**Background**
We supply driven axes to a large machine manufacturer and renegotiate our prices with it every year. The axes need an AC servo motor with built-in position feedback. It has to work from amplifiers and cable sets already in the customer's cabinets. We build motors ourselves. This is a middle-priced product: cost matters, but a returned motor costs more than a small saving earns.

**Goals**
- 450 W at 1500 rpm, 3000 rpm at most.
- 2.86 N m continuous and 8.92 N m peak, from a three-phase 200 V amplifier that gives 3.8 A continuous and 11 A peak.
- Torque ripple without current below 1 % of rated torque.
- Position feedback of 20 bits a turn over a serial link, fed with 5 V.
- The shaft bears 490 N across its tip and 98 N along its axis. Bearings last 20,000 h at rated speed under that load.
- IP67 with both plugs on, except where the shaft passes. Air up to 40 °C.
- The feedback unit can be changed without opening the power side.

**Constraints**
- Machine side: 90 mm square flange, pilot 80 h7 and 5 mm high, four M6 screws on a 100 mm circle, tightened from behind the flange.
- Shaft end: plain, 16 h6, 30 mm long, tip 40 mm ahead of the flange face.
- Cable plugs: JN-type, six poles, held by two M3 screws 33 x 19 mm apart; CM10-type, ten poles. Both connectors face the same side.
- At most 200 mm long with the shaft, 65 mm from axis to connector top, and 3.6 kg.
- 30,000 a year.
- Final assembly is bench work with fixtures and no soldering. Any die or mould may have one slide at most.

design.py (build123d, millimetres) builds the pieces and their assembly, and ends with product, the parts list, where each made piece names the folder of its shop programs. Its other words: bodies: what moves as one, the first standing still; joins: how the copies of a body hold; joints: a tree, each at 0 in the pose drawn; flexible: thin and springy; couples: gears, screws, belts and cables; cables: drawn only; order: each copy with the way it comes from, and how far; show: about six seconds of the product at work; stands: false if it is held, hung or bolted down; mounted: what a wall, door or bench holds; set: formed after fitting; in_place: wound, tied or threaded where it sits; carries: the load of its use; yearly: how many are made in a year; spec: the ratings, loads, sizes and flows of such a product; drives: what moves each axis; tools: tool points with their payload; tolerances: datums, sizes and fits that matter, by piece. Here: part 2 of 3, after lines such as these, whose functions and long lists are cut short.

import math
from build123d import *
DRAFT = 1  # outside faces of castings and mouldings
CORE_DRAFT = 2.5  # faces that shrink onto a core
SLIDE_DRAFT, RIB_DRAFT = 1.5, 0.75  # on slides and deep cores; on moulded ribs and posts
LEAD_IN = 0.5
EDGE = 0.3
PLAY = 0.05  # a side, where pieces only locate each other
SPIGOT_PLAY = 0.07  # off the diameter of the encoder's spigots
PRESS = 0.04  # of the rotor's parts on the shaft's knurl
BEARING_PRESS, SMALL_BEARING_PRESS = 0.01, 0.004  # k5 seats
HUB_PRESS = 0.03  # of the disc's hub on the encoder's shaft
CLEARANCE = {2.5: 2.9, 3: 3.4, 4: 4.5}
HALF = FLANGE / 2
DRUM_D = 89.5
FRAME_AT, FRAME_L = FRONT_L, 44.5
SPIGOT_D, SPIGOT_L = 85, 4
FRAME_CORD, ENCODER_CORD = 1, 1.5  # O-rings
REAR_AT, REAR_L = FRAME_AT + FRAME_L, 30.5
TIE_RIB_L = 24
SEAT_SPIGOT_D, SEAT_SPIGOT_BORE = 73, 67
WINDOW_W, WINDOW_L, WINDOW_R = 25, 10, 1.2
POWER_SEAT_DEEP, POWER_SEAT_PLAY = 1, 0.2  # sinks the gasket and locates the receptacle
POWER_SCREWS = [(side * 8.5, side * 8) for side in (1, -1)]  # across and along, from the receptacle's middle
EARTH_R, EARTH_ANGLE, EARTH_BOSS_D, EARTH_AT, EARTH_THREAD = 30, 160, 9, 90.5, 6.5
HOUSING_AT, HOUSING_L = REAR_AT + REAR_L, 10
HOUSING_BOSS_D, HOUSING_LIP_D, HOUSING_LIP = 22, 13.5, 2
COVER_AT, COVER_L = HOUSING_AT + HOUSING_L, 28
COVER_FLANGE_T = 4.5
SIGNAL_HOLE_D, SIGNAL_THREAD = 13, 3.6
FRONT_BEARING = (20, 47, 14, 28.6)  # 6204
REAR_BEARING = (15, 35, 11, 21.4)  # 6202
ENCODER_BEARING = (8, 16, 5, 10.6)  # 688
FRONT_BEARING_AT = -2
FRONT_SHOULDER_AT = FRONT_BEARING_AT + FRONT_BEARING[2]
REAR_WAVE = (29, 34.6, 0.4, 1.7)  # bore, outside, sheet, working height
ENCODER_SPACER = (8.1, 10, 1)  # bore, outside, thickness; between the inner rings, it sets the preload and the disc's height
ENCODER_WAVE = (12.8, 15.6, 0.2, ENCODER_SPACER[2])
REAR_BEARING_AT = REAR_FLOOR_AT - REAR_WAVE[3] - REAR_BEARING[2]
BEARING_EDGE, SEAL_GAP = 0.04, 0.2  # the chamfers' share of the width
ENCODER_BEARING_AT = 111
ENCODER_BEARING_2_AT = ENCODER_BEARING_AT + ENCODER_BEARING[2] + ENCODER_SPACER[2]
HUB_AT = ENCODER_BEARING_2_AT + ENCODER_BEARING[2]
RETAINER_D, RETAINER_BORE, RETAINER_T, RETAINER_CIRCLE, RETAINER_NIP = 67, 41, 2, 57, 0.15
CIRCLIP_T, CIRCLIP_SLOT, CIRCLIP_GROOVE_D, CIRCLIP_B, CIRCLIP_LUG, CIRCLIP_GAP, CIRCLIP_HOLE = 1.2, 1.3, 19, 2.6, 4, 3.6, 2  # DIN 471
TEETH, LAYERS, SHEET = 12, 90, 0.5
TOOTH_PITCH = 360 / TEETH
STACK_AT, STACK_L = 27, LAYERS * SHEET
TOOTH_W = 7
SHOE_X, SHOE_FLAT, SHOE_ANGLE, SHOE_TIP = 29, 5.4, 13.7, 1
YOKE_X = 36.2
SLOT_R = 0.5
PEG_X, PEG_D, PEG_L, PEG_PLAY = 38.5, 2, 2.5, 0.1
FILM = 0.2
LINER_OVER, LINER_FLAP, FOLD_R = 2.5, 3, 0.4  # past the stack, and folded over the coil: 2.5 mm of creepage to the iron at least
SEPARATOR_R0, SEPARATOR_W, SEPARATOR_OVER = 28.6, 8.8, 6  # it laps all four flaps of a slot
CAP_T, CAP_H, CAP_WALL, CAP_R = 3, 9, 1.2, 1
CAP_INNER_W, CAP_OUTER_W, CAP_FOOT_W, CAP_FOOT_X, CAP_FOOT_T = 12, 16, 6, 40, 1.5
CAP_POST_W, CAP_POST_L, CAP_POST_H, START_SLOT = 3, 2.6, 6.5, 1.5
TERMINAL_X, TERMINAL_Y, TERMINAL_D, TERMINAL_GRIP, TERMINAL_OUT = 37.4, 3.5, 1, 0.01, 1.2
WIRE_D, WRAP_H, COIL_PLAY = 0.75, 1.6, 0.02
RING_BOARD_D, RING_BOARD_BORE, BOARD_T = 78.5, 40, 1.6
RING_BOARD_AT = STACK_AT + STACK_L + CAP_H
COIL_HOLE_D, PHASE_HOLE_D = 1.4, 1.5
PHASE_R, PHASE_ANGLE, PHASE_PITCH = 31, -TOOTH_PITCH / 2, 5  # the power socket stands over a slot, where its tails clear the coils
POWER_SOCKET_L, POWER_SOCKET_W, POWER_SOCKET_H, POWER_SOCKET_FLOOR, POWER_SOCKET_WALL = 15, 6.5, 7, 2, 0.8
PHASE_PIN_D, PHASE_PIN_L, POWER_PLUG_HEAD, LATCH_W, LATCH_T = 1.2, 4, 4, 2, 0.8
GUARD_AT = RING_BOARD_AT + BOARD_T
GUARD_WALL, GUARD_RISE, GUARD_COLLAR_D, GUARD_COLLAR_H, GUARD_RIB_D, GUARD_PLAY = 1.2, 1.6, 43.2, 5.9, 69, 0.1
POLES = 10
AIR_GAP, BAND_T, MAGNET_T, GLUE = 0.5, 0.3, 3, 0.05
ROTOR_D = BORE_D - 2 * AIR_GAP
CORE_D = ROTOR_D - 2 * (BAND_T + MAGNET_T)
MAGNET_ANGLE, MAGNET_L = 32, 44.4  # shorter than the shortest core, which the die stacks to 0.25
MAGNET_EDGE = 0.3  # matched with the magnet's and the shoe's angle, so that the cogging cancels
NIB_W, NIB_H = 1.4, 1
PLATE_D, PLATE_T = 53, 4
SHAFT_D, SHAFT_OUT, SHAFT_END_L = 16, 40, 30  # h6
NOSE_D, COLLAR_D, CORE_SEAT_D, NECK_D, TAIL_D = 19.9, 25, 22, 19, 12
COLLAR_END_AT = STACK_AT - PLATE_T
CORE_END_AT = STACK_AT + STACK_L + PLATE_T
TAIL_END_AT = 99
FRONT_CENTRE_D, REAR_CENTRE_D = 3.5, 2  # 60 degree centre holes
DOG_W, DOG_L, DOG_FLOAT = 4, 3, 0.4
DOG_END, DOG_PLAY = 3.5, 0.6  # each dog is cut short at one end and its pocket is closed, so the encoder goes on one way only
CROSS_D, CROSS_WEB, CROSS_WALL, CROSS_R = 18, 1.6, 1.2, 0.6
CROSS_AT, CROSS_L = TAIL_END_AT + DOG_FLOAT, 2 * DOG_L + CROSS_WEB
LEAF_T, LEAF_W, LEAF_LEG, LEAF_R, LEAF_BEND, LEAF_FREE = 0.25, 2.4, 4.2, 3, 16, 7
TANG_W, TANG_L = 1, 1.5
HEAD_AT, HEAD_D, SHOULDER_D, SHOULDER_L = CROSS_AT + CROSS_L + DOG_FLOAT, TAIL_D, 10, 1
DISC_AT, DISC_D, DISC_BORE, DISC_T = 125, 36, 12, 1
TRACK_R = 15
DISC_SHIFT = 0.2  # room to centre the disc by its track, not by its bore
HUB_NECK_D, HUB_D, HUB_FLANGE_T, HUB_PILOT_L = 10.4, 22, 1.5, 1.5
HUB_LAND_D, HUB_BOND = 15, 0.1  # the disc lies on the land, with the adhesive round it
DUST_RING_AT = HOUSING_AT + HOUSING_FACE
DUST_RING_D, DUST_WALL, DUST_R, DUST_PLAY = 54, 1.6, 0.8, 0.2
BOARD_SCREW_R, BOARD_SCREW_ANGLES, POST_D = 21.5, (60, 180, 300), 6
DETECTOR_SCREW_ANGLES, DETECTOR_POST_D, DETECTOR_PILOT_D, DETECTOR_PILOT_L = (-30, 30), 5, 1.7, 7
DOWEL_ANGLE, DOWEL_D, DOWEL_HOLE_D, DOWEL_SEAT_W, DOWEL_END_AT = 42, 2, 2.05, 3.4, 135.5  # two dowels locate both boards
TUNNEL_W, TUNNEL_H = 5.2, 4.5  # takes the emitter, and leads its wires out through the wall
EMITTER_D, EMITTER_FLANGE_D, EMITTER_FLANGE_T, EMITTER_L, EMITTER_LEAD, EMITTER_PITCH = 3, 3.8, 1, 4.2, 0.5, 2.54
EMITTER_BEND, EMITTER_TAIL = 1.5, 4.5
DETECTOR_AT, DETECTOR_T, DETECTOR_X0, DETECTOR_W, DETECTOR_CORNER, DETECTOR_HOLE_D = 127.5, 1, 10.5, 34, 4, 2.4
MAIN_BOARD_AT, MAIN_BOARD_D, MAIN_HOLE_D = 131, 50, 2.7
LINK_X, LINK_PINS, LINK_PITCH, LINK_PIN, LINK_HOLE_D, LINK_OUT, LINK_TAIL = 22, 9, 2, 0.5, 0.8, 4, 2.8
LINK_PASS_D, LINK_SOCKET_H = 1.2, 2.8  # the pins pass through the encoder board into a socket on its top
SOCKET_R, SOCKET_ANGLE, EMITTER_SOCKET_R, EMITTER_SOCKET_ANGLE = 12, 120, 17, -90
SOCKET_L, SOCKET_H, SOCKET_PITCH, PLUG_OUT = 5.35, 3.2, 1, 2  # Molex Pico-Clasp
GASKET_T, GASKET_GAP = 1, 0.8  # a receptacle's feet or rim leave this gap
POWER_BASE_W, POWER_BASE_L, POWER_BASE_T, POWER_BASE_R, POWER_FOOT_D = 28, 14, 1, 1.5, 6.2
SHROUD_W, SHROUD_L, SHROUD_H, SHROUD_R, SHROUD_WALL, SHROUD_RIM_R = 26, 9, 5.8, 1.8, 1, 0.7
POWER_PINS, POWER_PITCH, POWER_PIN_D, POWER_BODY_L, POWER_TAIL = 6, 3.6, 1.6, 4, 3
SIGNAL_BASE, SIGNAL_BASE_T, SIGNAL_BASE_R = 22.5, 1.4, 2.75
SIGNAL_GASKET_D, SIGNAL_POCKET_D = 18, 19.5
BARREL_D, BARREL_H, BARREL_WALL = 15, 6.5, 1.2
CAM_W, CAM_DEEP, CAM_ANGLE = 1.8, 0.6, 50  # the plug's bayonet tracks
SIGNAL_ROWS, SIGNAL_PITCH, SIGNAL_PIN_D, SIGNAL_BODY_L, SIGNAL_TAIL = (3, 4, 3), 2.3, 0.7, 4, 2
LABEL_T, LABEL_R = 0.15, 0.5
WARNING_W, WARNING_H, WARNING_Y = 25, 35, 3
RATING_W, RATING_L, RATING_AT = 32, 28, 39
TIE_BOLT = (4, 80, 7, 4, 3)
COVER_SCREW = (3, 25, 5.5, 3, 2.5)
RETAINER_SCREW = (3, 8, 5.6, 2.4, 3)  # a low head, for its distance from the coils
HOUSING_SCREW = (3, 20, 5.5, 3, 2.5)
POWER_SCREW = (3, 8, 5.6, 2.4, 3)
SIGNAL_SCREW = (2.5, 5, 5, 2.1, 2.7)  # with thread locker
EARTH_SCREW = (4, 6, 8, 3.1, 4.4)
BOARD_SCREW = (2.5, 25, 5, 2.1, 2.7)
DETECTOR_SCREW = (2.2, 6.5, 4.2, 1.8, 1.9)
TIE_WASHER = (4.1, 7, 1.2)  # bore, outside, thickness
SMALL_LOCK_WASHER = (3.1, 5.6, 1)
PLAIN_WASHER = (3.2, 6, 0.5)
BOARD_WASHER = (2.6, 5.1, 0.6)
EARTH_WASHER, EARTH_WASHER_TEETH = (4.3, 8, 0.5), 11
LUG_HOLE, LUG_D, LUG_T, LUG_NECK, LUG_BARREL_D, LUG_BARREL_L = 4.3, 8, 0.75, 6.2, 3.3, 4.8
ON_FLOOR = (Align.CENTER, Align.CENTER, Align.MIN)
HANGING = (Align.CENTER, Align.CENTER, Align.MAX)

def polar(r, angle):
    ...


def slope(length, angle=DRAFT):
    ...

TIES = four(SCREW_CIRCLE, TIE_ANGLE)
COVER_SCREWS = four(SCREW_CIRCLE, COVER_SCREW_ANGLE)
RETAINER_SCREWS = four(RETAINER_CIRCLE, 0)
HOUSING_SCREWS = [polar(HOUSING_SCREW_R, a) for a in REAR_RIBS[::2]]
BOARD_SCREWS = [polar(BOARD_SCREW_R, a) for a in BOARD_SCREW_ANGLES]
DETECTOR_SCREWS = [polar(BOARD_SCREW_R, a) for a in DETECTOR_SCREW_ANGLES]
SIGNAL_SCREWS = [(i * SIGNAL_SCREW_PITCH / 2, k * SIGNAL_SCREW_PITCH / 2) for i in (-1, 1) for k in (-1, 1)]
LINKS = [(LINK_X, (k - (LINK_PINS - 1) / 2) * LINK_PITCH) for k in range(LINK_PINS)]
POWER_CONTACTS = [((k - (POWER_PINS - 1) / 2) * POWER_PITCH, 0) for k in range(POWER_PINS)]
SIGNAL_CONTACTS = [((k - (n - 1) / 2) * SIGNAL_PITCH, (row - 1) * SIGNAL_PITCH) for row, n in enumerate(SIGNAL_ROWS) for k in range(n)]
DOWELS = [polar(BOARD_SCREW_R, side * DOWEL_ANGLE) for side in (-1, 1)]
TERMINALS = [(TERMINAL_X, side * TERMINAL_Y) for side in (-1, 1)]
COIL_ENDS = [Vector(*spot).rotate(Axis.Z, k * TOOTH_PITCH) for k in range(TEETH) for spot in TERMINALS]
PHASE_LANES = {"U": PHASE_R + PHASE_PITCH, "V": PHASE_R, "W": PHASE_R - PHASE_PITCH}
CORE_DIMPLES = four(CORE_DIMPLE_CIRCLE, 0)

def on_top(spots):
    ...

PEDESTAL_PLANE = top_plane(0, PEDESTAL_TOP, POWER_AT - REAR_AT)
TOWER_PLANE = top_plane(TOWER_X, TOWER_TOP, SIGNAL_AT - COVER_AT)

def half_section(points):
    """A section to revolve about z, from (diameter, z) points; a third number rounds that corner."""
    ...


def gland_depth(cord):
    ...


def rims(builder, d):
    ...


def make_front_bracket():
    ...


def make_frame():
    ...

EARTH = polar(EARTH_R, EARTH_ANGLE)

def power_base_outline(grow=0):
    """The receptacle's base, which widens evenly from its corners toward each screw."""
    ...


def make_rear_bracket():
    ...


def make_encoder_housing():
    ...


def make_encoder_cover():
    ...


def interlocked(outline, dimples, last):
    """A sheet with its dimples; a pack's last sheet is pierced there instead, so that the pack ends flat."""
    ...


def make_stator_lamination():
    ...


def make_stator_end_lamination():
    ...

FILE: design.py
def make_tooth_insulator():
    """Stands on a tooth's end; the coil's end turns lie between its two flanges, and its two posts take the terminal pins."""
    with BuildPart() as insulator:
        with BuildSketch():
            with Locations((SHOE_X, 0)):
                RectangleRounded(CAP_WALL, CAP_INNER_W, EDGE, align=(Align.MAX, Align.CENTER))
        extrude(amount=CAP_H, taper=RIB_DRAFT)
        with BuildSketch():
            with Locations((YOKE_X, 0)):
                RectangleRounded(CAP_WALL, CAP_OUTER_W, EDGE, align=(Align.MIN, Align.CENTER))
        extrude(amount=CAP_H, taper=RIB_DRAFT)
        for width, floor in ((2 * TERMINAL_Y + CAP_POST_W, CAP_POST_H), (START_SLOT, CAP_T)):  # the ways of the finish and of the start
            with BuildSketch(Plane.XY.offset(floor)):
                with Locations((TERMINAL_X, 0)):
                    Rectangle(2 * CAP_POST_L, width)
            extrude(amount=CAP_H, taper=-DRAFT, mode=Mode.SUBTRACT)
        with BuildSketch(Plane.XY.offset(CAP_POST_H)):
            with Locations(*[(x + EDGE / 2, y) for x, y in TERMINALS]):
                RectangleRounded(CAP_POST_L - EDGE, CAP_POST_W - EDGE, EDGE)
        extrude(amount=-CAP_POST_H, taper=-RIB_DRAFT)
        with Locations(*[(x, y, CAP_T) for x, y in TERMINALS]):
            Cylinder((TERMINAL_D - TERMINAL_GRIP) / 2, CAP_H, align=ON_FLOOR, mode=Mode.SUBTRACT)
        with BuildSketch(Plane.YZ.offset(SHOE_X - CAP_WALL / 2)) as saddle:
            Rectangle(TOOTH_W, CAP_T, align=(Align.CENTER, Align.MIN))
            fillet(saddle.vertices().group_by(Axis.Y)[-1], CAP_R)
        extrude(amount=YOKE_X - SHOE_X + CAP_WALL)
        with BuildSketch():
            with Locations(((SHOE_X + YOKE_X) / 2, 0)):
                RectangleRounded(YOKE_X - SHOE_X, TOOTH_W - 2 * CAP_WALL, SLOT_R)
        extrude(amount=CAP_T - CAP_WALL, taper=CORE_DRAFT, mode=Mode.SUBTRACT)
        with BuildSketch():
            with Locations((CAP_FOOT_X, 0)):
                RectangleRounded(CAP_FOOT_X - YOKE_X - 2 * EDGE, CAP_FOOT_W, EDGE, align=(Align.MAX, Align.CENTER))
        extrude(amount=CAP_FOOT_T, taper=DRAFT)
        with BuildSketch():
            with Locations((PEG_X, 0)):
                Circle((PEG_D - PEG_PLAY) / 2)
        extrude(amount=-PEG_L, taper=DRAFT)
    return insulator.part


def make_terminal_pin():
    # Without the knurl on its foot
    with BuildPart() as pin:
        Cylinder(TERMINAL_D / 2, CAP_H - CAP_T + BOARD_T + TERMINAL_OUT, align=ON_FLOOR)
        chamfer(pin.edges().filter_by(GeomType.CIRCLE), EDGE)
    return pin.part


def slot_half(x, inset):
    """From a tooth's flank across to the slot's middle, less what lies along that middle."""
    return slope(x, TOOTH_PITCH / 2) - inset / math.cos(math.radians(TOOTH_PITCH / 2)) - TOOTH_W / 2


def make_slot_liner():
    """A channel of film whose flaps are folded over the wound coil; its back lies on the tooth's flank at y = 0, and it is centred on z."""
    deep = YOKE_X - SHOE_X
    inner, outer = Vector(0, slot_half(SHOE_X, FILM / 2)), Vector(deep, slot_half(YOKE_X, FILM / 2))
    with BuildPart() as liner:
        with BuildSketch() as section:
            Polygon((0, 0), (deep, 0), outer, inner, align=None)
            fillet(section.vertices().group_by(Axis.Y)[0], SLOT_R)
            fillet([section.vertices().sort_by_distance(corner)[0] for corner in (inner, outer)], FOLD_R)
            offset(amount=-FILM, mode=Mode.SUBTRACT)
            with Locations((inner + outer) / 2):
                Rectangle((outer - inner).length - 2 * LINER_FLAP, 4 * FILM, rotation=TOOTH_PITCH / 2, mode=Mode.SUBTRACT)
        extrude(amount=STACK_L / 2 + LINER_OVER, both=True)
    return liner.part


def make_phase_separator():
    with BuildPart() as separator:
        with BuildSketch():
            RectangleRounded(SEPARATOR_W, STACK_L + 2 * SEPARATOR_OVER, LABEL_R, align=(Align.MIN, Align.CENTER))
        extrude(amount=FILM)
    return separator.part


def make_coil():
    """The winding of one tooth, centred on z, with its start and its finish wrapped round the terminal pins."""
    # Its turns are one solid
    window_w, window_l = TOOTH_W + 2 * FILM, STACK_L + 2 * CAP_T
    low, wrap, inside = window_l / 2 + WIRE_D, STACK_L / 2 + CAP_POST_H + WRAP_H / 2 + PLAY, YOKE_X - FILM - WIRE_D
    to_pin = TERMINAL_D / 2 + WIRE_D / 2
    start = [(inside, 0, low), (TERMINAL_X, 0, low), (TERMINAL_X, 0, wrap), (TERMINAL_X, to_pin - TERMINAL_Y, wrap)]
    with BuildPart() as coil:
        for x in (SHOE_X + FILM, YOKE_X - FILM):
            build = slot_half(x, FILM / 2 + FILM + COIL_PLAY) - FILM
            with BuildSketch(Plane.YZ.offset(x)):
                RectangleRounded(window_w + 2 * build, window_l + 2 * build, build + SLOT_R)
        loft()
        with BuildSketch(Plane.YZ.offset(SHOE_X)):
            RectangleRounded(window_w, window_l, SLOT_R)
        extrude(amount=YOKE_X - SHOE_X, mode=Mode.SUBTRACT)
        fillet([e for face in coil.faces().filter_by(Plane.YZ) for e in face.edges()], WIRE_D / 2)
        with BuildLine() as way_up:
            FilletPolyline(*start, radius=WIRE_D)
        with BuildSketch(Plane(start[0], z_dir=(1, 0, 0))):
            Circle(WIRE_D / 2)
        sweep(path=way_up.line)
        with BuildSketch(Plane((inside, TERMINAL_Y, wrap), z_dir=(1, 0, 0))):
            Circle(WIRE_D / 2)
        extrude(amount=TERMINAL_X - to_pin - inside)
        with Locations(*[(x, y, wrap) for x, y in TERMINALS]):
            Cylinder(TERMINAL_D / 2 + WIRE_D, WRAP_H)
            Cylinder(TERMINAL_D / 2, WRAP_H, mode=Mode.SUBTRACT)
    return coil.part


def make_connection_board():
    with BuildPart() as board:
        with BuildSketch():
            Circle(RING_BOARD_D / 2)
            Circle(RING_BOARD_BORE / 2, mode=Mode.SUBTRACT)
        extrude(amount=BOARD_T)
        with Locations(*COIL_ENDS):
            Hole(COIL_HOLE_D / 2)
        with Locations(*[polar(r, PHASE_ANGLE) for r in PHASE_LANES.values()]):
            Hole(PHASE_HOLE_D / 2)
    return board.part


def make_lead_guard():
    """Lies on the connection board: it covers the solder joints, and its collar round the bearing's boss shuts the leads off from the rotor."""
    pilot, top, outer = RING_BOARD_BORE - 2 * GUARD_PLAY, GUARD_RISE + GUARD_WALL, GUARD_COLLAR_D + 2 * GUARD_WALL
    lean, foot = 2 * slope(GUARD_COLLAR_H - GUARD_RISE), 2 * slope(GUARD_RISE)
    with BuildPart() as guard:
        revolve(half_section([
            (pilot - 2 * GUARD_WALL, -GUARD_WALL), (pilot - 2 * EDGE, -GUARD_WALL), (pilot, EDGE - GUARD_WALL), (pilot, 0), (outer - foot, 0), (outer, GUARD_RISE, EDGE),
            (GUARD_RIB_D - 2 * GUARD_WALL, GUARD_RISE, EDGE), (GUARD_RIB_D - 2 * GUARD_WALL + foot, 0), (GUARD_RIB_D - foot, 0), (GUARD_RIB_D, GUARD_RISE, EDGE),
            (RING_BOARD_D, GUARD_RISE), (RING_BOARD_D - foot, top, LEAD_IN), (outer + lean, top, LEAD_IN), (outer, GUARD_COLLAR_H), (GUARD_COLLAR_D + lean + 2 * EDGE, GUARD_COLLAR_H),
            (GUARD_COLLAR_D + lean, GUARD_COLLAR_H - EDGE), (GUARD_COLLAR_D, GUARD_RISE, EDGE), (pilot - 2 * GUARD_WALL - foot, GUARD_RISE)]), Axis.Z)
        with BuildSketch():  # round the power socket, which clocks it
            with Locations(Rot(0, 0, PHASE_ANGLE) * Pos(PHASE_R - POWER_SOCKET_L / 2 - GUARD_PLAY, 0)):
                RectangleRounded(2 * POWER_SOCKET_L, POWER_SOCKET_W + 2 * EDGE, EDGE / 2, align=(Align.MIN, Align.CENTER))
        extrude(amount=GUARD_COLLAR_H, mode=Mode.SUBTRACT)
    return guard.part


def socket_mouth(play):
    """With a key in one corner."""
    length, width = (size - 2 * POWER_SOCKET_WALL - 2 * play for size in (POWER_SOCKET_L, POWER_SOCKET_W))
    with BuildSketch(Plane.XY.offset(POWER_SOCKET_FLOOR)) as mouth:
        Rectangle(length, width)
        chamfer(mouth.vertices().sort_by_distance((length, width))[0], 1)
    return mouth.sketch


def make_power_socket():
    tail = BOARD_T + TERMINAL_OUT
    with BuildPart() as socket:
        Box(POWER_SOCKET_L, POWER_SOCKET_W, POWER_SOCKET_H, align=ON_FLOOR)
        extrude(socket_mouth(0), POWER_SOCKET_H, dir=(0, 0, 1), mode=Mode.SUBTRACT)
        chamfer(socket.faces().sort_by(Axis.Z)[-1].inner_wires()[0].edges(), EDGE)
        with Locations((0, 0, -tail)):
            with GridLocations(PHASE_PITCH, 0, len(PHASE_LANES), 1):
                Cylinder(PHASE_PIN_D / 2, tail + POWER_SOCKET_FLOOR + PHASE_PIN_L, align=ON_FLOOR)
    return socket.part


def make_power_plug():
    """Goes in along z; its leads leave toward +y."""
    # Its latch is drawn without the barb
    with BuildPart() as plug:
        extrude(socket_mouth(PLAY), POWER_SOCKET_H - POWER_SOCKET_FLOOR, dir=(0, 0, 1))
        chamfer(plug.faces().sort_by(Axis.Z)[0].edges(), EDGE)
        with Locations((0, 0, POWER_SOCKET_H)):
            Box(POWER_SOCKET_L, POWER_SOCKET_W, POWER_PLUG_HEAD, align=ON_FLOOR)
        with Locations((-PHASE_PITCH / 2, POWER_SOCKET_W / 2, POWER_SOCKET_H)):
            Box(LATCH_W, LATCH_T, POWER_PLUG_HEAD, align=(Align.CENTER, Align.MIN, Align.CENTER))
        with Locations((0, 0, POWER_SOCKET_FLOOR)):
            with GridLocations(PHASE_PITCH, 0, len(PHASE_LANES), 1):
                Cylinder(PHASE_PIN_D / 2, PHASE_PIN_L + LEAD_IN, align=ON_FLOOR, mode=Mode.SUBTRACT)
    return plug.part


# ---- Rotor
REAR_SEAT_END_AT = REAR_BEARING_AT + REAR_BEARING[2]
CIRCLIP_AT = FRONT_BEARING_AT - CIRCLIP_SLOT
FRONT_SEAT_D, REAR_SEAT_D = FRONT_BEARING[0] + BEARING_PRESS, REAR_BEARING[0] + BEARING_PRESS
SHAFT_STEPS = [  # diameter, from, to
    (SHAFT_D, -SHAFT_OUT, SHAFT_END_L - SHAFT_OUT), (NOSE_D, SHAFT_END_L - SHAFT_OUT, FRONT_BEARING_AT), (FRONT_SEAT_D, FRONT_BEARING_AT, FRONT_SHOULDER_AT),
    (COLLAR_D, FRONT_SHOULDER_AT, COLLAR_END_AT), (CORE_SEAT_D + PRESS, COLLAR_END_AT, CORE_END_AT), (NECK_D, CORE_END_AT, REAR_BEARING_AT),
    (REAR_SEAT_D, REAR_BEARING_AT, REAR_SEAT_END_AT), (TAIL_D, REAR_SEAT_END_AT, TAIL_END_AT + DOG_L)]


def dog_flats():
    """What is milled away to leave a dog along x, from z = 0 up, with its lead-in."""
    with BuildPart() as dog:
        with Locations((DOG_END, 0)):
            Box(2 * TAIL_D, DOG_W, DOG_L, align=(Align.MAX, Align.CENTER, Align.MIN))
        chamfer(dog.edges().group_by(Axis.Z)[-1], LEAD_IN)
    with BuildPart() as flats:
        Cylinder(TAIL_D, DOG_L, align=ON_FLOOR)
        add(dog.part, mode=Mode.SUBTRACT)
    return flats.part


def centre_depth(d):
    return slope(d / 2, 60)


def make_shaft():
    with BuildPart() as shaft:
        for d, start, end in SHAFT_STEPS:
            with Locations((0, 0, start)):
                Cylinder(d / 2, end - start, align=ON_FLOOR)
        ends = [(SHAFT_D, -SHAFT_OUT), SHAFT_STEPS[1][:2], (COLLAR_D, FRONT_SHOULDER_AT), *[(d, end) for d, _, end in SHAFT_STEPS[4:]]]
        chamfer([e for e in shaft.edges().filter_by(GeomType.CIRCLE) if any(abs(2 * e.radius - d) + abs(e.arc_center.Z - z) < 0.001 for d, z in ends)], LEAD_IN)
        with BuildSketch(Plane.XY.offset(CIRCLIP_AT)):
            Circle(COLLAR_D / 2)
            Circle(CIRCLIP_GROOVE_D / 2, mode=Mode.SUBTRACT)
        extrude(amount=CIRCLIP_SLOT, mode=Mode.SUBTRACT)
        with Locations((0, 0, TAIL_END_AT)):
            add(dog_flats(), mode=Mode.SUBTRACT)
        for d, z, inward in ((FRONT_CENTRE_D, -SHAFT_OUT, 1), (REAR_CENTRE_D, TAIL_END_AT + DOG_L, -1)):
            revolve(half_section([(0, z), (d, z), (0, z + inward * centre_depth(d))]), Axis.Z, mode=Mode.SUBTRACT)
    return shaft.part


def core_outline():
    with BuildSketch() as outline:
        Circle(CORE_D / 2)
        with PolarLocations(CORE_D / 2, POLES, 180 / POLES):
            RectangleRounded(2 * NIB_H, NIB_W, EDGE)  # nibs space the magnets
        Circle(CORE_SEAT_D / 2, mode=Mode.SUBTRACT)
    return outline.sketch


def make_rotor_lamination():
    return interlocked(core_outline(), CORE_DIMPLES, last=False)


def make_rotor_end_lamination():
    return interlocked(core_outline(), CORE_DIMPLES, last=True)


def make_magnet():
    with BuildPart() as magnet:
        with BuildSketch(Plane.XZ.rotated((0, 0, -MAGNET_ANGLE / 2))):
            with Locations((CORE_D / 2 + GLUE, 0)):
                Rectangle(MAGNET_T - GLUE, MAGNET_L, align=(Align.MIN, Align.MIN))
        revolve(axis=Axis.Z, revolution_arc=MAGNET_ANGLE)
        chamfer(magnet.edges().filter_by(Axis.Z).group_by(Axis.X)[-1], MAGNET_EDGE)
    return magnet.part


def make_ring(bore, outside, thickness, edge=0):
    with BuildPart() as ring:
        with BuildSketch():
            Circle(outside / 2)
            Circle(bore / 2, mode=Mode.SUBTRACT)
        extrude(amount=thickness)
        if edge:
            chamfer(ring.edges().filter_by(GeomType.CIRCLE), edge)
    return ring.part


def make_magnet_band():
    return make_ring(ROTOR_D - 2 * BAND_T, ROTOR_D, MAGNET_L)


def make_balancing_plate():
    # Without the holes that are drilled to balance each rotor
    return make_ring(CORE_SEAT_D, PLATE_D, PLATE_T, EDGE)


def make_bearing_retainer():
    with BuildPart() as retainer:
        add(make_ring(RETAINER_BORE, RETAINER_D, RETAINER_T))
        with Locations(*RETAINER_SCREWS):
            Hole(CLEARANCE[RETAINER_SCREW[0]] / 2)
    return retainer.part


# ---- Encoder
ENCODER_SEAT_D = ENCODER_BEARING[0] + SMALL_BEARING_PRESS
ENCODER_SHAFT_L = DISC_AT + DISC_T - ENCODER_BEARING_AT
HEAD_L = ENCODER_BEARING_AT - HEAD_AT + DOG_L
HUB_L = DISC_AT - HUB_AT + HUB_PILOT_L
DUST_RING_L = MAIN_BOARD_AT + BOARD_T - DUST_RING_AT


LEAF_HALF = LEAF_BEND / 2
LEAF_ROOM = LEAF_R + LEAF_T - polar(LEAF_R, LEAF_HALF)[0] + polar(LEAF_LEG, LEAF_HALF)[1]
LEAF_SEAT = Pos((DOG_END - TAIL_D / 2) / 2, DOG_W / 2, DOG_L - LEAF_W)
CROSS_FLIP = Pos(0, 0, CROSS_L) * Rot(180, 0, 0) * Rot(0, 0, -90)  # from the motor's pocket to the encoder's


def leaf_point(side, along, deep):
    """So far along a leg from the bend, and so deep under the face that bears on the dog."""
    across, down = polar(LEAF_R + LEAF_T - deep, LEAF_HALF)[::-1]
    run, rise = polar(along, LEAF_HALF)
    return Vector(side * (across + run), LEAF_R + LEAF_T - down + rise)


def make_coupling_spring():
    """A leaf whose crown bears on the dog at y = 0; a tang on one leg is pressed into the cross."""
    with BuildPart() as leaf:
        with BuildSketch():
            with BuildLine():
                for deep in (0, LEAF_T):
                    ThreePointArc(leaf_point(-1, 0, deep), (0, deep), leaf_point(1, 0, deep))
                for side in (-1, 1):
                    Polyline(leaf_point(side, 0, 0), leaf_point(side, LEAF_LEG, 0), leaf_point(side, LEAF_LEG, LEAF_T), leaf_point(side, 0, LEAF_T))
            make_face()
        extrude(amount=LEAF_W)
        with BuildSketch(Plane.XY.offset(LEAF_W)):
            with Locations(leaf_point(-1, LEAF_LEG - TANG_W / 2, LEAF_T / 2)):
                Rectangle(TANG_W, LEAF_T, rotation=-LEAF_HALF)
        extrude(amount=TANG_L)
    return leaf.part


def cross_pocket():
    """Half of the web, and the wall round one dog and its leaf, open at z = 0. The leaf stands in the one corner that isn't rounded."""
    length, width, middle = TAIL_D / 2 + DOG_END + 2 * DOG_PLAY, DOG_W + LEAF_ROOM, (LEAF_SEAT.position.X, LEAF_ROOM / 2)
    with BuildPart() as half:
        with Locations((0, 0, DOG_L)):
            Cylinder(CROSS_D / 2, CROSS_WEB / 2, align=ON_FLOOR)
        with BuildSketch():
            with Locations(middle):
                RectangleRounded(length + 2 * CROSS_WALL, width + 2 * CROSS_WALL, CROSS_WALL + CROSS_R)
        extrude(amount=DOG_L)
        fillet(half.faces().filter_by(Plane.XY).sort_by(Axis.Z)[1].inner_wires()[0].edges(), CROSS_R)
        with BuildPart(mode=Mode.SUBTRACT) as room:
            with Locations(middle):
                Box(length, width, DOG_L, align=ON_FLOOR)
            fillet([*room.edges().filter_by(Axis.Z), *room.edges().group_by(Axis.Z)[-1].sort_by(Axis.Y)[:-1]], CROSS_R)
        chamfer(half.faces().sort_by(Axis.Z)[0].inner_wires()[0].edges(), LEAD_IN)
    return half.part


def tang_pin():
    with BuildPart() as pin:
        with Locations(LEAF_SEAT * Pos(leaf_point(-1, LEAF_LEG - TANG_W / 2, LEAF_T / 2)) * Pos(0, 0, LEAF_W)):
            Cylinder(TANG_W / 2, CROSS_WEB, align=ON_FLOOR)
    return pin.part


def make_coupling_cross():
    """Two pockets back to back, at right angles; it is the same either way up."""
    with BuildPart() as cross:
        with Locations(Pos(), CROSS_FLIP):
            add(cross_pocket())
            add(tang_pin(), mode=Mode.SUBTRACT)
    return cross.part


def make_encoder_shaft():
    """Its shoulder bears on the front bearing's inner ring at z = 0."""
    with BuildPart() as shaft:
        revolve(half_section([
            (0, -HEAD_L), (HEAD_D - 2 * LEAD_IN, -HEAD_L), (HEAD_D, LEAD_IN - HEAD_L), (HEAD_D, -SHOULDER_L), (SHOULDER_D, -SHOULDER_L), (SHOULDER_D, 0),
            (ENCODER_SEAT_D, 0), (ENCODER_SEAT_D, ENCODER_SHAFT_L - EDGE), (ENCODER_SEAT_D - 2 * EDGE, ENCODER_SHAFT_L), (0, ENCODER_SHAFT_L)]), Axis.Z)
        with Locations(Location((0, 0, DOG_L - HEAD_L), (180, 0, 0))):
            add(dog_flats(), mode=Mode.SUBTRACT)
    return shaft.part


HUB_FACE = DISC_AT - HUB_AT
HUB_BORE = ENCODER_SEAT_D - HUB_PRESS
HUB_PILOT_D = DISC_BORE - 2 * DISC_SHIFT
HUB_SEAT_CUT = [(HUB_PILOT_D - 2 * EDGE, HUB_L), (HUB_PILOT_D, HUB_L - EDGE), (HUB_PILOT_D, HUB_FACE), (HUB_LAND_D, HUB_FACE), (HUB_LAND_D + 2 * HUB_BOND, HUB_FACE - HUB_BOND), (HUB_D, HUB_FACE - HUB_BOND)]


def make_disc_hub():
    """Of a steel that grows with heat nearly as the glass does."""
    with BuildPart() as hub:
        revolve(half_section([
            (HUB_BORE + 2 * EDGE, 0), (HUB_NECK_D, 0), (HUB_NECK_D, HUB_FACE - HUB_FLANGE_T), (HUB_D, HUB_FACE - HUB_FLANGE_T),
            *HUB_SEAT_CUT[::-1], (HUB_BORE, HUB_L), (HUB_BORE, EDGE)]), Axis.Z)
    return hub.part


def make_code_disc():
    return make_ring(DISC_BORE, DISC_D, DISC_T, EDGE / 2)


def tunnel_room():
    """Under the emitter's seat and out through the wall, and under the detector's posts."""
    with BuildPart() as room:
        with BuildSketch():
            with Locations((TRACK_R - TUNNEL_W / 2, 0)):
                RectangleRounded(DUST_RING_D / 2 - TRACK_R + TUNNEL_W, TUNNEL_W, CAP_R, align=(Align.MIN, Align.CENTER))
            with Locations(*DETECTOR_SCREWS):
                Circle(DETECTOR_POST_D / 4)
        extrude(amount=TUNNEL_H, taper=CORE_DRAFT * 1.5)
    return room.part


def dowel_pin():
    length = DOWEL_END_AT - DETECTOR_AT
    with BuildPart() as pin:
        revolve(half_section([(0, 0), (DOWEL_D, 0), (DOWEL_D - 2 * slope(length, DRAFT / 2), length - 2 * LEAD_IN), (DOWEL_D / 2, length), (0, length)]), Axis.Z)
    return pin.part


def make_dust_ring():
    """Carries the emitter and both boards, and closes round the main board; no wire runs inside it."""
    seat, detector_seat = MAIN_BOARD_AT - DUST_RING_AT, DETECTOR_AT - DUST_RING_AT
    hood, bore = TRACK_R - TUNNEL_W / 2 - CAP_WALL, HOUSING_BOSS_D + 2 * PLAY
    with BuildPart() as ring:
        with BuildSketch():
            Circle(DUST_RING_D / 2 + slope(DUST_RING_L))
        extrude(amount=DUST_RING_L, taper=DRAFT)
        with BuildSketch(Plane.XY.offset(DUST_RING_L)):
            Circle(MAIN_BOARD_D / 2 + DUST_PLAY)
        extrude(amount=DUST_WALL - DUST_RING_L, taper=RIB_DRAFT, mode=Mode.SUBTRACT)
        fillet(ring.edges().group_by(Axis.Z)[1], DUST_R)
        for angles, d, height in ((BOARD_SCREW_ANGLES, POST_D, seat), (DETECTOR_SCREW_ANGLES, DETECTOR_POST_D, detector_seat)):
            with BuildSketch(Plane.XY.offset(DUST_WALL)):
                for angle in angles:
                    with Locations(Rot(0, 0, angle) * Pos(BOARD_SCREW_R, 0)):
                        Circle(d / 2)
                        Rectangle(MAIN_BOARD_D / 2 + 1 - BOARD_SCREW_R, DUST_WALL, align=(Align.MIN, Align.CENTER))
            extrude(amount=height - DUST_WALL, taper=RIB_DRAFT)
        with BuildSketch(Plane.XY.offset(DUST_WALL)):
            for screw, dowel in zip(DETECTOR_SCREWS, DOWELS):
                SlotCenterPoint(tuple((Vector(screw) + Vector(dowel)) / 2), dowel, DOWEL_SEAT_W)
        extrude(amount=detector_seat - DUST_WALL, taper=RIB_DRAFT)
        with Locations(*[(x, y, detector_seat) for x, y in DOWELS]):
            add(dowel_pin())
        with BuildSketch(Plane.XY.offset(DUST_WALL)):
            with Locations((hood, 0)):
                RectangleRounded(MAIN_BOARD_D / 2 + 1 - hood, TUNNEL_W + 2 * CAP_WALL, CAP_R, align=(Align.MIN, Align.CENTER))
        extrude(amount=TUNNEL_H, taper=DRAFT)
        add(tunnel_room(), mode=Mode.SUBTRACT)
        Hole(bore / 2)
        chamfer(rims(ring, bore).group_by(Axis.Z)[0], LEAD_IN)
        with Locations((TRACK_R, 0)):
            Hole(EMITTER_D / 2 + GLUE)
        with BuildSketch(Plane.XY.offset(seat)):
            with Locations(*BOARD_SCREWS):
                Circle(CLEARANCE[BOARD_SCREW[0]] / 2 + PLAY)
        extrude(amount=-seat, taper=DRAFT / 2, mode=Mode.SUBTRACT)
        with Locations(*[(x, y, detector_seat) for x, y in DETECTOR_SCREWS]):
            Cone(DETECTOR_PILOT_D / 2 - PLAY, DETECTOR_PILOT_D / 2 + PLAY / 2, DETECTOR_PILOT_L, align=HANGING, mode=Mode.SUBTRACT)
    return ring.part


def make_emitter():
    """A 3 mm LED; its flange bears at z = 0, and its leads are bent toward +y."""
    with BuildPart() as emitter:
        Cylinder(EMITTER_D / 2, EMITTER_L - EMITTER_D / 2, align=ON_FLOOR)
        with Locations((0, 0, EMITTER_L - EMITTER_D / 2)):
            Sphere(EMITTER_D / 2)
        Cylinder(EMITTER_FLANGE_D / 2, EMITTER_FLANGE_T, align=HANGING)
        with GridLocations(EMITTER_PITCH, 0, 2, 1):
            Box(EMITTER_LEAD, EMITTER_LEAD, EMITTER_FLANGE_T + EMITTER_BEND, align=HANGING)
            with Locations((0, 0, -EMITTER_FLANGE_T - EMITTER_BEND)):
                Box(EMITTER_LEAD, EMITTER_TAIL, EMITTER_LEAD, align=(Align.CENTER, Align.MIN, Align.MIN))
    return emitter.part

def detector_outline():
    with BuildSketch() as outline:
        with Locations((DETECTOR_X0, 0)):
            Rectangle(MAIN_BOARD_D, DETECTOR_W, align=(Align.MIN, Align.CENTER))
        chamfer(outline.vertices().group_by(Axis.X)[0], DETECTOR_CORNER)
        Circle(MAIN_BOARD_D / 2 - EDGE, mode=Mode.INTERSECT)
    return outline.sketch


def make_detector_board():
    """Its parts face the disc, so it is fitted upside down."""
    with BuildPart() as board:
        extrude(detector_outline(), DETECTOR_T, dir=(0, 0, 1))
        with Locations(*DETECTOR_SCREWS):
            Hole(DETECTOR_HOLE_D / 2)
        with Locations(*DOWELS):
            Hole(DOWEL_HOLE_D / 2)
        with Locations(*LINKS):
            Hole(LINK_HOLE_D / 2)
    return board.part


def make_encoder_board():
    with BuildPart() as board:
        Cylinder(MAIN_BOARD_D / 2, BOARD_T, align=ON_FLOOR)
        with Locations(*BOARD_SCREWS):
            Hole(MAIN_HOLE_D / 2)
        with Locations(*LINKS):
            Hole(LINK_PASS_D / 2)
        with Locations(*DOWELS):
            Hole(DOWEL_HOLE_D / 2)
    return board.part


def make_link_header():
    with BuildPart() as header:
        with Locations((LINK_X, 0)):
            Box(LINK_PITCH, LINK_PINS * LINK_PITCH, LINK_PITCH, align=ON_FLOOR)
        with Locations(*[(x, y, -LINK_TAIL) for x, y in LINKS]):
            Box(LINK_PIN, LINK_PIN, LINK_TAIL + LINK_PITCH + LINK_OUT, align=ON_FLOOR)
    return header.part


def make_link_socket():
    with BuildPart() as socket:
        with Locations((LINK_X, 0)):
            Box(LINK_PITCH, LINK_PINS * LINK_PITCH, LINK_SOCKET_H, align=ON_FLOOR)
        with Locations(*LINKS):
            Box(LINK_PIN, LINK_PIN, LINK_SOCKET_H, align=ON_FLOOR, mode=Mode.SUBTRACT)
        chamfer([e for wire in socket.faces().sort_by(Axis.Z)[0].inner_wires() for e in wire.edges()], EDGE)
    return socket.part


def socket_width(signals):
    return (len(signals) + 2) * SOCKET_PITCH


def make_socket(signals):
    """Opens toward +x."""
    with BuildPart() as socket:
        Box(SOCKET_L, socket_width(signals), SOCKET_H, align=ON_FLOOR)
        with Locations((LEAD_IN, 0, LEAD_IN)):
            Box(SOCKET_L, socket_width(signals) - 2 * LEAD_IN, SOCKET_H - 2 * LEAD_IN, align=ON_FLOOR, mode=Mode.SUBTRACT)
    return socket.part


def make_plug(signals):
    with BuildPart() as plug:
        with Locations((SOCKET_L / 2, 0, SOCKET_H / 2)):
            Box(SOCKET_L - LEAD_IN, socket_width(signals) - 2 * LEAD_IN, SOCKET_H - 2 * LEAD_IN, align=(Align.MAX, Align.CENTER, Align.CENTER))
            Box(PLUG_OUT, socket_width(signals), SOCKET_H - EDGE, align=(Align.MIN, Align.CENTER, Align.CENTER))
    return plug.part


# ---- Receptacles, gaskets and labels; a receptacle's base lies on z = 0
POWER_BODY = (WINDOW_W - 2, WINDOW_L - 1.5, WINDOW_R)


def signal_base_outline():
    with BuildSketch() as outline:
        RectangleRounded(SIGNAL_BASE, SIGNAL_BASE, SIGNAL_BASE_R)
        with Locations(*SIGNAL_SCREWS):
            Circle(CLEARANCE[SIGNAL_SCREW[0]] / 2, mode=Mode.SUBTRACT)
    return outline.sketch


def make_power_receptacle():
    with BuildPart() as receptacle:
        extrude(Plane.XY.offset(-GASKET_GAP) * power_base_outline(), GASKET_GAP + POWER_BASE_T, dir=(0, 0, 1))
        Box(POWER_BASE_W, POWER_BASE_L, GASKET_GAP, align=HANGING, mode=Mode.SUBTRACT)  # leaves a foot under each screw
        with Locations(*on_top(POWER_SCREWS)):
            Hole(CLEARANCE[POWER_SCREW[0]] / 2)
        with BuildSketch(Plane.XY.offset(POWER_BASE_T)):
            RectangleRounded(SHROUD_W, SHROUD_L, SHROUD_R)
        extrude(amount=SHROUD_H)
        fillet(receptacle.edges().group_by(Axis.Z)[-1], SHROUD_RIM_R)
        with BuildSketch(Plane.XY.offset(POWER_BASE_T)):
            RectangleRounded(SHROUD_W - 2 * SHROUD_WALL, SHROUD_L - 2 * SHROUD_WALL, SHROUD_R - SHROUD_WALL)
            with Locations((POWER_PITCH, SHROUD_L / 2 - SHROUD_WALL)):
                Rectangle(SHROUD_WALL, 2 * SHROUD_WALL, mode=Mode.SUBTRACT)  # key
        extrude(amount=SHROUD_H, mode=Mode.SUBTRACT)
        with BuildSketch():
            RectangleRounded(*POWER_BODY)
        extrude(amount=-POWER_BODY_L)
        with Locations(*POWER_CONTACTS):
            Hole(POWER_PIN_D / 2)
    return receptacle.part


def make_power_contact():
    with BuildPart() as contact:
        with Locations((0, 0, -POWER_BODY_L - POWER_TAIL)):
            Cylinder(POWER_PIN_D / 2, POWER_TAIL + POWER_BODY_L + SHROUD_H, align=ON_FLOOR)
        fillet(contact.edges().sort_by(Axis.Z)[-1], LEAD_IN)
    return contact.part


def make_encoder_receptacle():
    with BuildPart() as receptacle:
        extrude(Plane.XY.offset(-GASKET_GAP) * signal_base_outline(), GASKET_GAP + SIGNAL_BASE_T, dir=(0, 0, 1))
        Cylinder(SIGNAL_POCKET_D / 2, GASKET_GAP, align=HANGING, mode=Mode.SUBTRACT)  # for the gasket
        with Locations((0, 0, SIGNAL_BASE_T)):
            Cylinder(BARREL_D / 2, BARREL_H, align=ON_FLOOR)
            Cylinder(BARREL_D / 2 - BARREL_WALL, BARREL_H, align=ON_FLOOR, mode=Mode.SUBTRACT)
        chamfer(receptacle.edges().group_by(Axis.Z)[-1], EDGE)
        with BuildSketch(Plane.YZ.offset(BARREL_D / 2 - 2 * CAM_DEEP)):
            with Locations((0, SIGNAL_BASE_T + BARREL_H * 0.7)):
                SlotOverall(BARREL_H + CAM_W, CAM_W, rotation=CAM_ANGLE)
        track = extrude(amount=BARREL_WALL * 2, mode=Mode.PRIVATE) - Cylinder(BARREL_D / 2 - CAM_DEEP, 3 * BARREL_H, mode=Mode.PRIVATE)
        with PolarLocations(0, 2, 60):
            add(track, mode=Mode.SUBTRACT)
        Cylinder(SIGNAL_HOLE_D / 2 - LEAD_IN, SIGNAL_BODY_L, align=HANGING)
        with Locations(*SIGNAL_CONTACTS):
            Hole(SIGNAL_PIN_D / 2)
    return receptacle.part


def make_encoder_contact():
    with BuildPart() as contact:
        with Locations((0, 0, -SIGNAL_BODY_L - SIGNAL_TAIL)):
            Cylinder(SIGNAL_PIN_D / 2, SIGNAL_TAIL + SIGNAL_BODY_L + BARREL_H, align=ON_FLOOR)
    return contact.part


def make_power_gasket():
    with BuildPart() as gasket:
        with BuildSketch():
            RectangleRounded(POWER_BASE_W, POWER_BASE_L, POWER_BASE_R)
            RectangleRounded(*POWER_BODY, mode=Mode.SUBTRACT)
            with Locations(*on_top(POWER_SCREWS)):
                Circle(CLEARANCE[POWER_SCREW[0]] / 2, mode=Mode.SUBTRACT)
        extrude(amount=GASKET_T)
    return gasket.part


def make_encoder_gasket():
    return make_ring(SIGNAL_HOLE_D, SIGNAL_GASKET_D, GASKET_T)


def make_warning_label():
    with BuildPart() as label:
        with BuildSketch():
            RectangleRounded(WARNING_W, WARNING_H, LABEL_R)
        extrude(amount=LABEL_T)
    return label.part


RATING_ANGLE = math.degrees(RATING_W / (DRUM_D / 2))


def make_rating_label():
    with BuildPart() as label:
        with BuildSketch(Plane.XZ.rotated((0, 0, 90 - RATING_ANGLE / 2))):
            with Locations((DRUM_D / 2, 0)):
                Rectangle(LABEL_T, RATING_L, align=(Align.MIN, Align.MIN))
        revolve(axis=Axis.Z, revolution_arc=RATING_ANGLE)
    return label.part


# ---- Standard parts
def make_cap_screw(d, length, head_d, head_h, key):
    with BuildPart() as screw:
        Cylinder(head_d / 2, head_h, align=ON_FLOOR)
        chamfer(screw.edges().sort_by(Axis.Z)[-1], head_h / 10)
        Cylinder(d / 2, length, align=HANGING)
        chamfer(screw.edges().sort_by(Axis.Z)[0], d / 8)
        with BuildSketch(Plane.XY.offset(head_h)):
            RegularPolygon(key / 2, 6, major_radius=False)
        extrude(amount=-0.55 * head_h, mode=Mode.SUBTRACT)
    return screw.part


def make_pan_screw(d, length, head_d, head_h, cross):
    with BuildPart() as screw:
        Cylinder(head_d / 2, head_h, align=ON_FLOOR)
        fillet(screw.edges().sort_by(Axis.Z)[-1], 0.55 * head_h)
        Cylinder(d / 2, length, align=HANGING)
        chamfer(screw.edges().sort_by(Axis.Z)[0], d / 8)
        with BuildSketch(Plane.XY.offset(head_h)):
            with PolarLocations(0, 2, 0, 180):
                Rectangle(cross, cross / 4)
        extrude(amount=-0.6 * head_h, mode=Mode.SUBTRACT)
    return screw.part


def make_lock_washer(bore, outside, thickness):
    with BuildPart() as washer:
        add(make_ring(bore, outside, thickness))
        with Locations(Location((outside / 2, 0, thickness / 2), (30, 0, 0))):
            Box(outside * 0.75, EDGE, 4 * thickness, mode=Mode.SUBTRACT)
    return washer.part


def make_serrated_washer(bore, outside, thickness):
    with BuildPart() as washer:
        add(make_ring(bore, outside, thickness))
        with PolarLocations(outside / 2, EARTH_WASHER_TEETH):
            Box((outside - bore) / 2, EDGE, 4 * thickness, mode=Mode.SUBTRACT)
    return washer.part


def ball_radius(bore, outside):
    return 0.15 * (outside - bore)


def make_inner_ring(bore, outside, width, inner_d):
    with BuildPart() as ring:
        add(make_ring(bore, inner_d, width))
        chamfer(rims(ring, bore), BEARING_EDGE * width)
        with Locations((0, 0, width / 2)):
            Torus((bore + outside) / 4, ball_radius(bore, outside) + PLAY, mode=Mode.SUBTRACT)
    return ring.part


def make_outer_ring(bore, outside, width, inner_d):
    """With the balls and the two seals, which lie a little below its faces."""
    # Balls and cage are one ring
    with BuildPart() as ring:
        add(make_ring(inner_d + SEAL_GAP, outside, width))
        chamfer(rims(ring, outside), BEARING_EDGE * width)
        with Locations((0, 0, 0), (0, 0, width)):
            Cylinder((outside - (inner_d - bore) * 0.9) / 2, 2 * EDGE, mode=Mode.SUBTRACT)
        with Locations((0, 0, width / 2)):
            Torus((bore + outside) / 4, ball_radius(bore, outside))
    return ring.part


def make_wave_washer(bore, outside, sheet, height):
    turns, wave = [10 * k for k in range(36)], (height - sheet) / 2
    rims = [Edge.make_spline([(*polar(d / 2, a), wave + wave * math.cos(math.radians(3 * a))) for a in turns], periodic=True) for d in (bore, outside)]
    with BuildPart() as washer:
        extrude(Face.make_surface_from_curves(*rims), sheet, dir=(0, 0, 1))
    return washer.part


def make_o_ring(spigot_d, cord):
    """As it is stretched on its spigot."""
    with BuildPart() as ring:
        Torus((spigot_d - SPIGOT_PLAY + cord) / 2, cord / 2)
    return ring.part


def make_circlip():
    inner, across = CIRCLIP_GROOVE_D / 2, (CIRCLIP_GAP + CIRCLIP_LUG) / 2
    down = math.sqrt((inner + CIRCLIP_LUG - CIRCLIP_HOLE) ** 2 - across**2)
    with BuildPart() as ring:
        with BuildSketch():
            with Locations((0, 0.2 * CIRCLIP_B)):
                Circle(inner + 0.8 * CIRCLIP_B)
            with Locations((-across, -0.6 * inner), (across, -0.6 * inner)):
                Rectangle(CIRCLIP_LUG, inner + CIRCLIP_LUG, align=(Align.CENTER, Align.MAX))
            Circle(inner + CIRCLIP_LUG, mode=Mode.INTERSECT)
            Circle(inner, mode=Mode.SUBTRACT)
            Rectangle(CIRCLIP_GAP, inner + 2 * CIRCLIP_LUG, align=(Align.CENTER, Align.MAX), mode=Mode.SUBTRACT)
            with Locations((-across, -down), (across, -down)):
                Circle(CIRCLIP_HOLE / 2, mode=Mode.SUBTRACT)
        extrude(amount=CIRCLIP_T)
    return ring.part


def make_earth_lug():
    with BuildPart() as lug:
        with BuildSketch():
            Circle(LUG_D / 2)
            Rectangle(LUG_NECK + LEAD_IN, 0.85 * LUG_BARREL_D, align=(Align.MIN, Align.CENTER))
            Circle(LUG_HOLE / 2, mode=Mode.SUBTRACT)
        extrude(amount=LUG_T)
        with BuildSketch(Plane.YZ.offset(LUG_NECK)):
            with Locations((0, LUG_BARREL_D / 2)):
                Circle(LUG_BARREL_D / 2)
                Circle(LUG_BARREL_D / 2 - LUG_T, mode=Mode.SUBTRACT)
        extrude(amount=LUG_BARREL_L)
    return lug.part


# ---- Where the pieces stand: the motor lies on a flat side, its shaft toward +y
MOTOR = Location(Plane((0, 0, HALF), x_dir=(1, 0, 0), z_dir=(0, -1, 0)))
OVER = Rot(180, 0, 0)


def at(z, x=0, y=0, turn=0):
    return MOTOR * Pos(x, y, z) * Rot(0, 0, turn)


def tooth_at(k, z):
    return at(z, turn=k * TOOTH_PITCH)


def point(x, y, z, place=MOTOR):
    return list((place * Pos(x, y, z)).position)


def way(x, y, z, place=MOTOR):
    return list(Vector(point(x, y, z, place)) - place.position)


STACK_MIDDLE = STACK_AT + STACK_L / 2
POWER_SEAT = at(REAR_AT) * Location(PEDESTAL_PLANE) * Pos(0, 0, -POWER_SEAT_DEEP)
TOWER = at(COVER_AT) * Location(TOWER_PLANE)
POWER_BASE = POWER_SEAT * Pos(0, 0, GASKET_GAP)
SIGNAL_SEAT = TOWER * Pos(0, 0, GASKET_GAP)
LUG = at(EARTH_AT, *EARTH, EARTH_ANGLE - 90) * OVER
EMITTER = at(DUST_RING_AT + TUNNEL_H, TRACK_R, turn=-90)
EMITTER_SOCKET = at(MAIN_BOARD_AT + BOARD_T, *polar(EMITTER_SOCKET_R, EMITTER_SOCKET_ANGLE), EMITTER_SOCKET_ANGLE)
POWER_SOCKET = at(GUARD_AT, *polar(PHASE_R, PHASE_ANGLE), PHASE_ANGLE)
SOCKET = at(MAIN_BOARD_AT + BOARD_T, *polar(SOCKET_R, SOCKET_ANGLE), SOCKET_ANGLE)

if __name__ == "__main__":
    stator_lamination, rotor_lamination, insulator, liner, separator = make_stator_lamination(), make_rotor_lamination(), make_tooth_insulator(), make_slot_liner(), make_phase_separator()
    coil, magnet, plate, power_contact, encoder_contact = make_coil(), make_magnet(), make_balancing_plate(), make_power_contact(), make_encoder_contact()
    end_lamination, terminal_pin, leaf = make_stator_end_lamination(), make_terminal_pin(), make_coupling_spring()
    tie_bolt, cover_screw, retainer_screw = make_cap_screw(*TIE_BOLT), make_cap_screw(*COVER_SCREW), make_pan_screw(*RETAINER_SCREW)
    power_screw, signal_screw, board_screw, detector_screw = (make_pan_screw(*size) for size in (POWER_SCREW, SIGNAL_SCREW, BOARD_SCREW, DETECTOR_SCREW))
    tie_washer, lock_washer, plain_washer = make_lock_washer(*TIE_WASHER), make_lock_washer(*SMALL_LOCK_WASHER), make_ring(*PLAIN_WASHER)
    housing_screw, board_washer = make_cap_screw(*HOUSING_SCREW), make_lock_washer(*BOARD_WASHER)
    frame_o_ring, encoder_o_ring = make_o_ring(SPIGOT_D, FRAME_CORD), make_o_ring(SEAT_SPIGOT_D, ENCODER_CORD)
    small_inner, small_outer = make_inner_ring(*ENCODER_BEARING), make_outer_ring(*ENCODER_BEARING)
    assembly = Compound(children=[
        at(0) * make_front_bracket(),  # Front bracket-1
        at(FRAME_AT) * make_frame(),  # Frame-1
        at(REAR_AT) * make_rear_bracket(),  # Rear bracket-1
        at(HOUSING_AT) * make_encoder_housing(),  # Encoder housing-1
        at(COVER_AT) * make_encoder_cover(),  # Encoder cover-1
        *[at(z) * frame_o_ring for z in (FRAME_AT - gland_depth(FRAME_CORD) / 2, REAR_AT + gland_depth(FRAME_CORD) / 2)],  # Frame O-ring
        *[at(z + gland_depth(ENCODER_CORD) / 2) * encoder_o_ring for z in (HOUSING_AT, COVER_AT)],  # Encoder O-ring
        *[at(REAR_AT + TIE_RIB_L, x, y) * tie_washer for x, y in TIES],  # Tie washer
        *[at(REAR_AT + TIE_RIB_L + TIE_WASHER[2], x, y) * tie_bolt for x, y in TIES],  # Tie bolt
        *[at(COVER_AT + COVER_FLANGE_T, x, y) * lock_washer for x, y in COVER_SCREWS],  # Cover washer
        *[at(COVER_AT + COVER_FLANGE_T + SMALL_LOCK_WASHER[2], x, y) * cover_screw for x, y in COVER_SCREWS],  # Cover screw
        *[tooth_at(k, STACK_AT + n * SHEET) * stator_lamination for k in range(TEETH) for n in range(LAYERS - 1)],  # Stator lamination
        *[tooth_at(k, STACK_AT + STACK_L - SHEET) * end_lamination for k in range(TEETH)],  # Stator end lamination
        *[tooth_at(k, STACK_MIDDLE) * Rot(flip, 0, 0) * Pos(SHOE_X, TOOTH_W / 2) * liner for k in range(TEETH) for flip in (0, 180)],  # Slot liner
        *[tooth_at(k, STACK_MIDDLE) * Rot(flip, 0, 0) * Pos(0, 0, STACK_L / 2) * insulator for k in range(TEETH) for flip in (0, 180)],  # Tooth insulator
        *[at(STACK_AT + STACK_L + CAP_T, end.X, end.Y) * terminal_pin for end in COIL_ENDS],  # Terminal pin
        *[tooth_at(k, STACK_MIDDLE) * coil for k in range(TEETH)],  # Coil
        *[tooth_at(k + 0.5, STACK_MIDDLE) * Pos(SEPARATOR_R0, FILM / 2) * Rot(90, 0, 0) * separator for k in range(TEETH)],  # Phase separator
        at(RING_BOARD_AT) * make_connection_board(),  # Connection board-1
        at(GUARD_AT) * make_lead_guard(),  # Lead guard-1
        POWER_SOCKET * make_power_socket(),  # Power socket-1
        POWER_SOCKET * make_power_plug(),  # Power plug-1
        at(0) * make_shaft(),  # Shaft-1
        *[at(z) * plate for z in (COLLAR_END_AT, CORE_END_AT - PLATE_T)],  # Balancing plate
        *[at(STACK_AT + n * SHEET) * rotor_lamination for n in range(LAYERS - 1)],  # Rotor lamination
        at(STACK_AT + STACK_L - SHEET) * make_rotor_end_lamination(),  # Rotor end lamination-1
        *[at(STACK_AT, turn=k * 360 / POLES) * magnet for k in range(POLES)],  # Magnet
        at(STACK_AT) * make_magnet_band(),  # Magnet band-1
        at(FRONT_BEARING_AT) * make_inner_ring(*FRONT_BEARING),  # Front bearing inner ring-1
        at(FRONT_BEARING_AT) * make_outer_ring(*FRONT_BEARING),  # Front bearing outer ring-1
        at(FRONT_BEARING_AT - CIRCLIP_T) * make_circlip(),  # Circlip-1
        at(FRONT_SHOULDER_AT) * make_bearing_retainer(),  # Bearing retainer-1
        *[at(FRONT_SHOULDER_AT + RETAINER_T, x, y) * lock_washer for x, y in RETAINER_SCREWS],  # Retainer washer
        *[at(FRONT_SHOULDER_AT + RETAINER_T + SMALL_LOCK_WASHER[2], x, y) * retainer_screw for x, y in RETAINER_SCREWS],  # Retainer screw
        at(REAR_BEARING_AT) * make_inner_ring(*REAR_BEARING),  # Rear bearing inner ring-1
        at(REAR_BEARING_AT) * make_outer_ring(*REAR_BEARING),  # Rear bearing outer ring-1
        at(REAR_SEAT_END_AT) * make_wave_washer(*REAR_WAVE),  # Rear wave washer-1
        LUG * make_earth_lug(),  # Earth lug-1
        LUG * Pos(0, 0, LUG_T) * make_serrated_washer(*EARTH_WASHER),  # Earth washer-1
        LUG * Pos(0, 0, LUG_T + EARTH_WASHER[2]) * make_pan_screw(*EARTH_SCREW),  # Earth screw-1
        POWER_SEAT * make_power_gasket(),  # Power gasket-1
        POWER_BASE * make_power_receptacle(),  # Power receptacle-1
        *[POWER_BASE * Pos(x, y) * power_contact for x, y in POWER_CONTACTS],  # Power contact
        *[POWER_BASE * Pos(x, y, POWER_BASE_T) * plain_washer for x, y in on_top(POWER_SCREWS)],  # Plain washer
        *[POWER_BASE * Pos(x, y, POWER_BASE_T + PLAIN_WASHER[2]) * lock_washer for x, y in on_top(POWER_SCREWS)],  # Receptacle lock washer
        *[POWER_BASE * Pos(x, y, POWER_BASE_T + PLAIN_WASHER[2] + SMALL_LOCK_WASHER[2]) * power_screw for x, y in on_top(POWER_SCREWS)],  # Power receptacle screw
        at(CROSS_AT) * make_coupling_cross(),  # Coupling cross-1
        *[at(CROSS_AT) * side * LEAF_SEAT * leaf for side in (Pos(), CROSS_FLIP)],  # Coupling spring
        at(ENCODER_BEARING_AT, turn=90) * make_encoder_shaft(),  # Encoder shaft-1
        *[at(z) * small_inner for z in (ENCODER_BEARING_AT, ENCODER_BEARING_2_AT)],  # Encoder bearing inner ring
        *[at(z) * small_outer for z in (ENCODER_BEARING_AT, ENCODER_BEARING_2_AT)],  # Encoder bearing outer ring
        at(ENCODER_BEARING_AT + ENCODER_BEARING[2]) * make_wave_washer(*ENCODER_WAVE),  # Encoder wave washer-1
        at(ENCODER_BEARING_AT + ENCODER_BEARING[2]) * make_ring(*ENCODER_SPACER),  # Bearing spacer-1
        at(HUB_AT) * make_disc_hub(),  # Disc hub-1
        at(DISC_AT) * make_code_disc(),  # Code disc-1
        at(DUST_RING_AT) * make_dust_ring(),  # Dust ring-1
        EMITTER * make_emitter(),  # Emitter-1
        at(DETECTOR_AT + DETECTOR_T) * OVER * make_detector_board(),  # Detector board-1
        *[at(DETECTOR_AT + DETECTOR_T, x, y) * detector_screw for x, y in DETECTOR_SCREWS],  # Detector screw
        at(DETECTOR_AT + DETECTOR_T) * make_link_header(),  # Link header-1
        at(MAIN_BOARD_AT) * make_encoder_board(),  # Encoder board-1
        at(MAIN_BOARD_AT + BOARD_T) * make_link_socket(),  # Link socket-1
        *[at(MAIN_BOARD_AT + BOARD_T, x, y) * board_washer for x, y in BOARD_SCREWS],  # Board washer
        *[at(MAIN_BOARD_AT + BOARD_T + BOARD_WASHER[2], x, y) * board_screw for x, y in BOARD_SCREWS],  # Board screw
        *[at(DUST_RING_AT, x, y) * lock_washer for x, y in HOUSING_SCREWS],  # Housing washer
        *[at(DUST_RING_AT + SMALL_LOCK_WASHER[2], x, y) * housing_screw for x, y in HOUSING_SCREWS],  # Housing screw
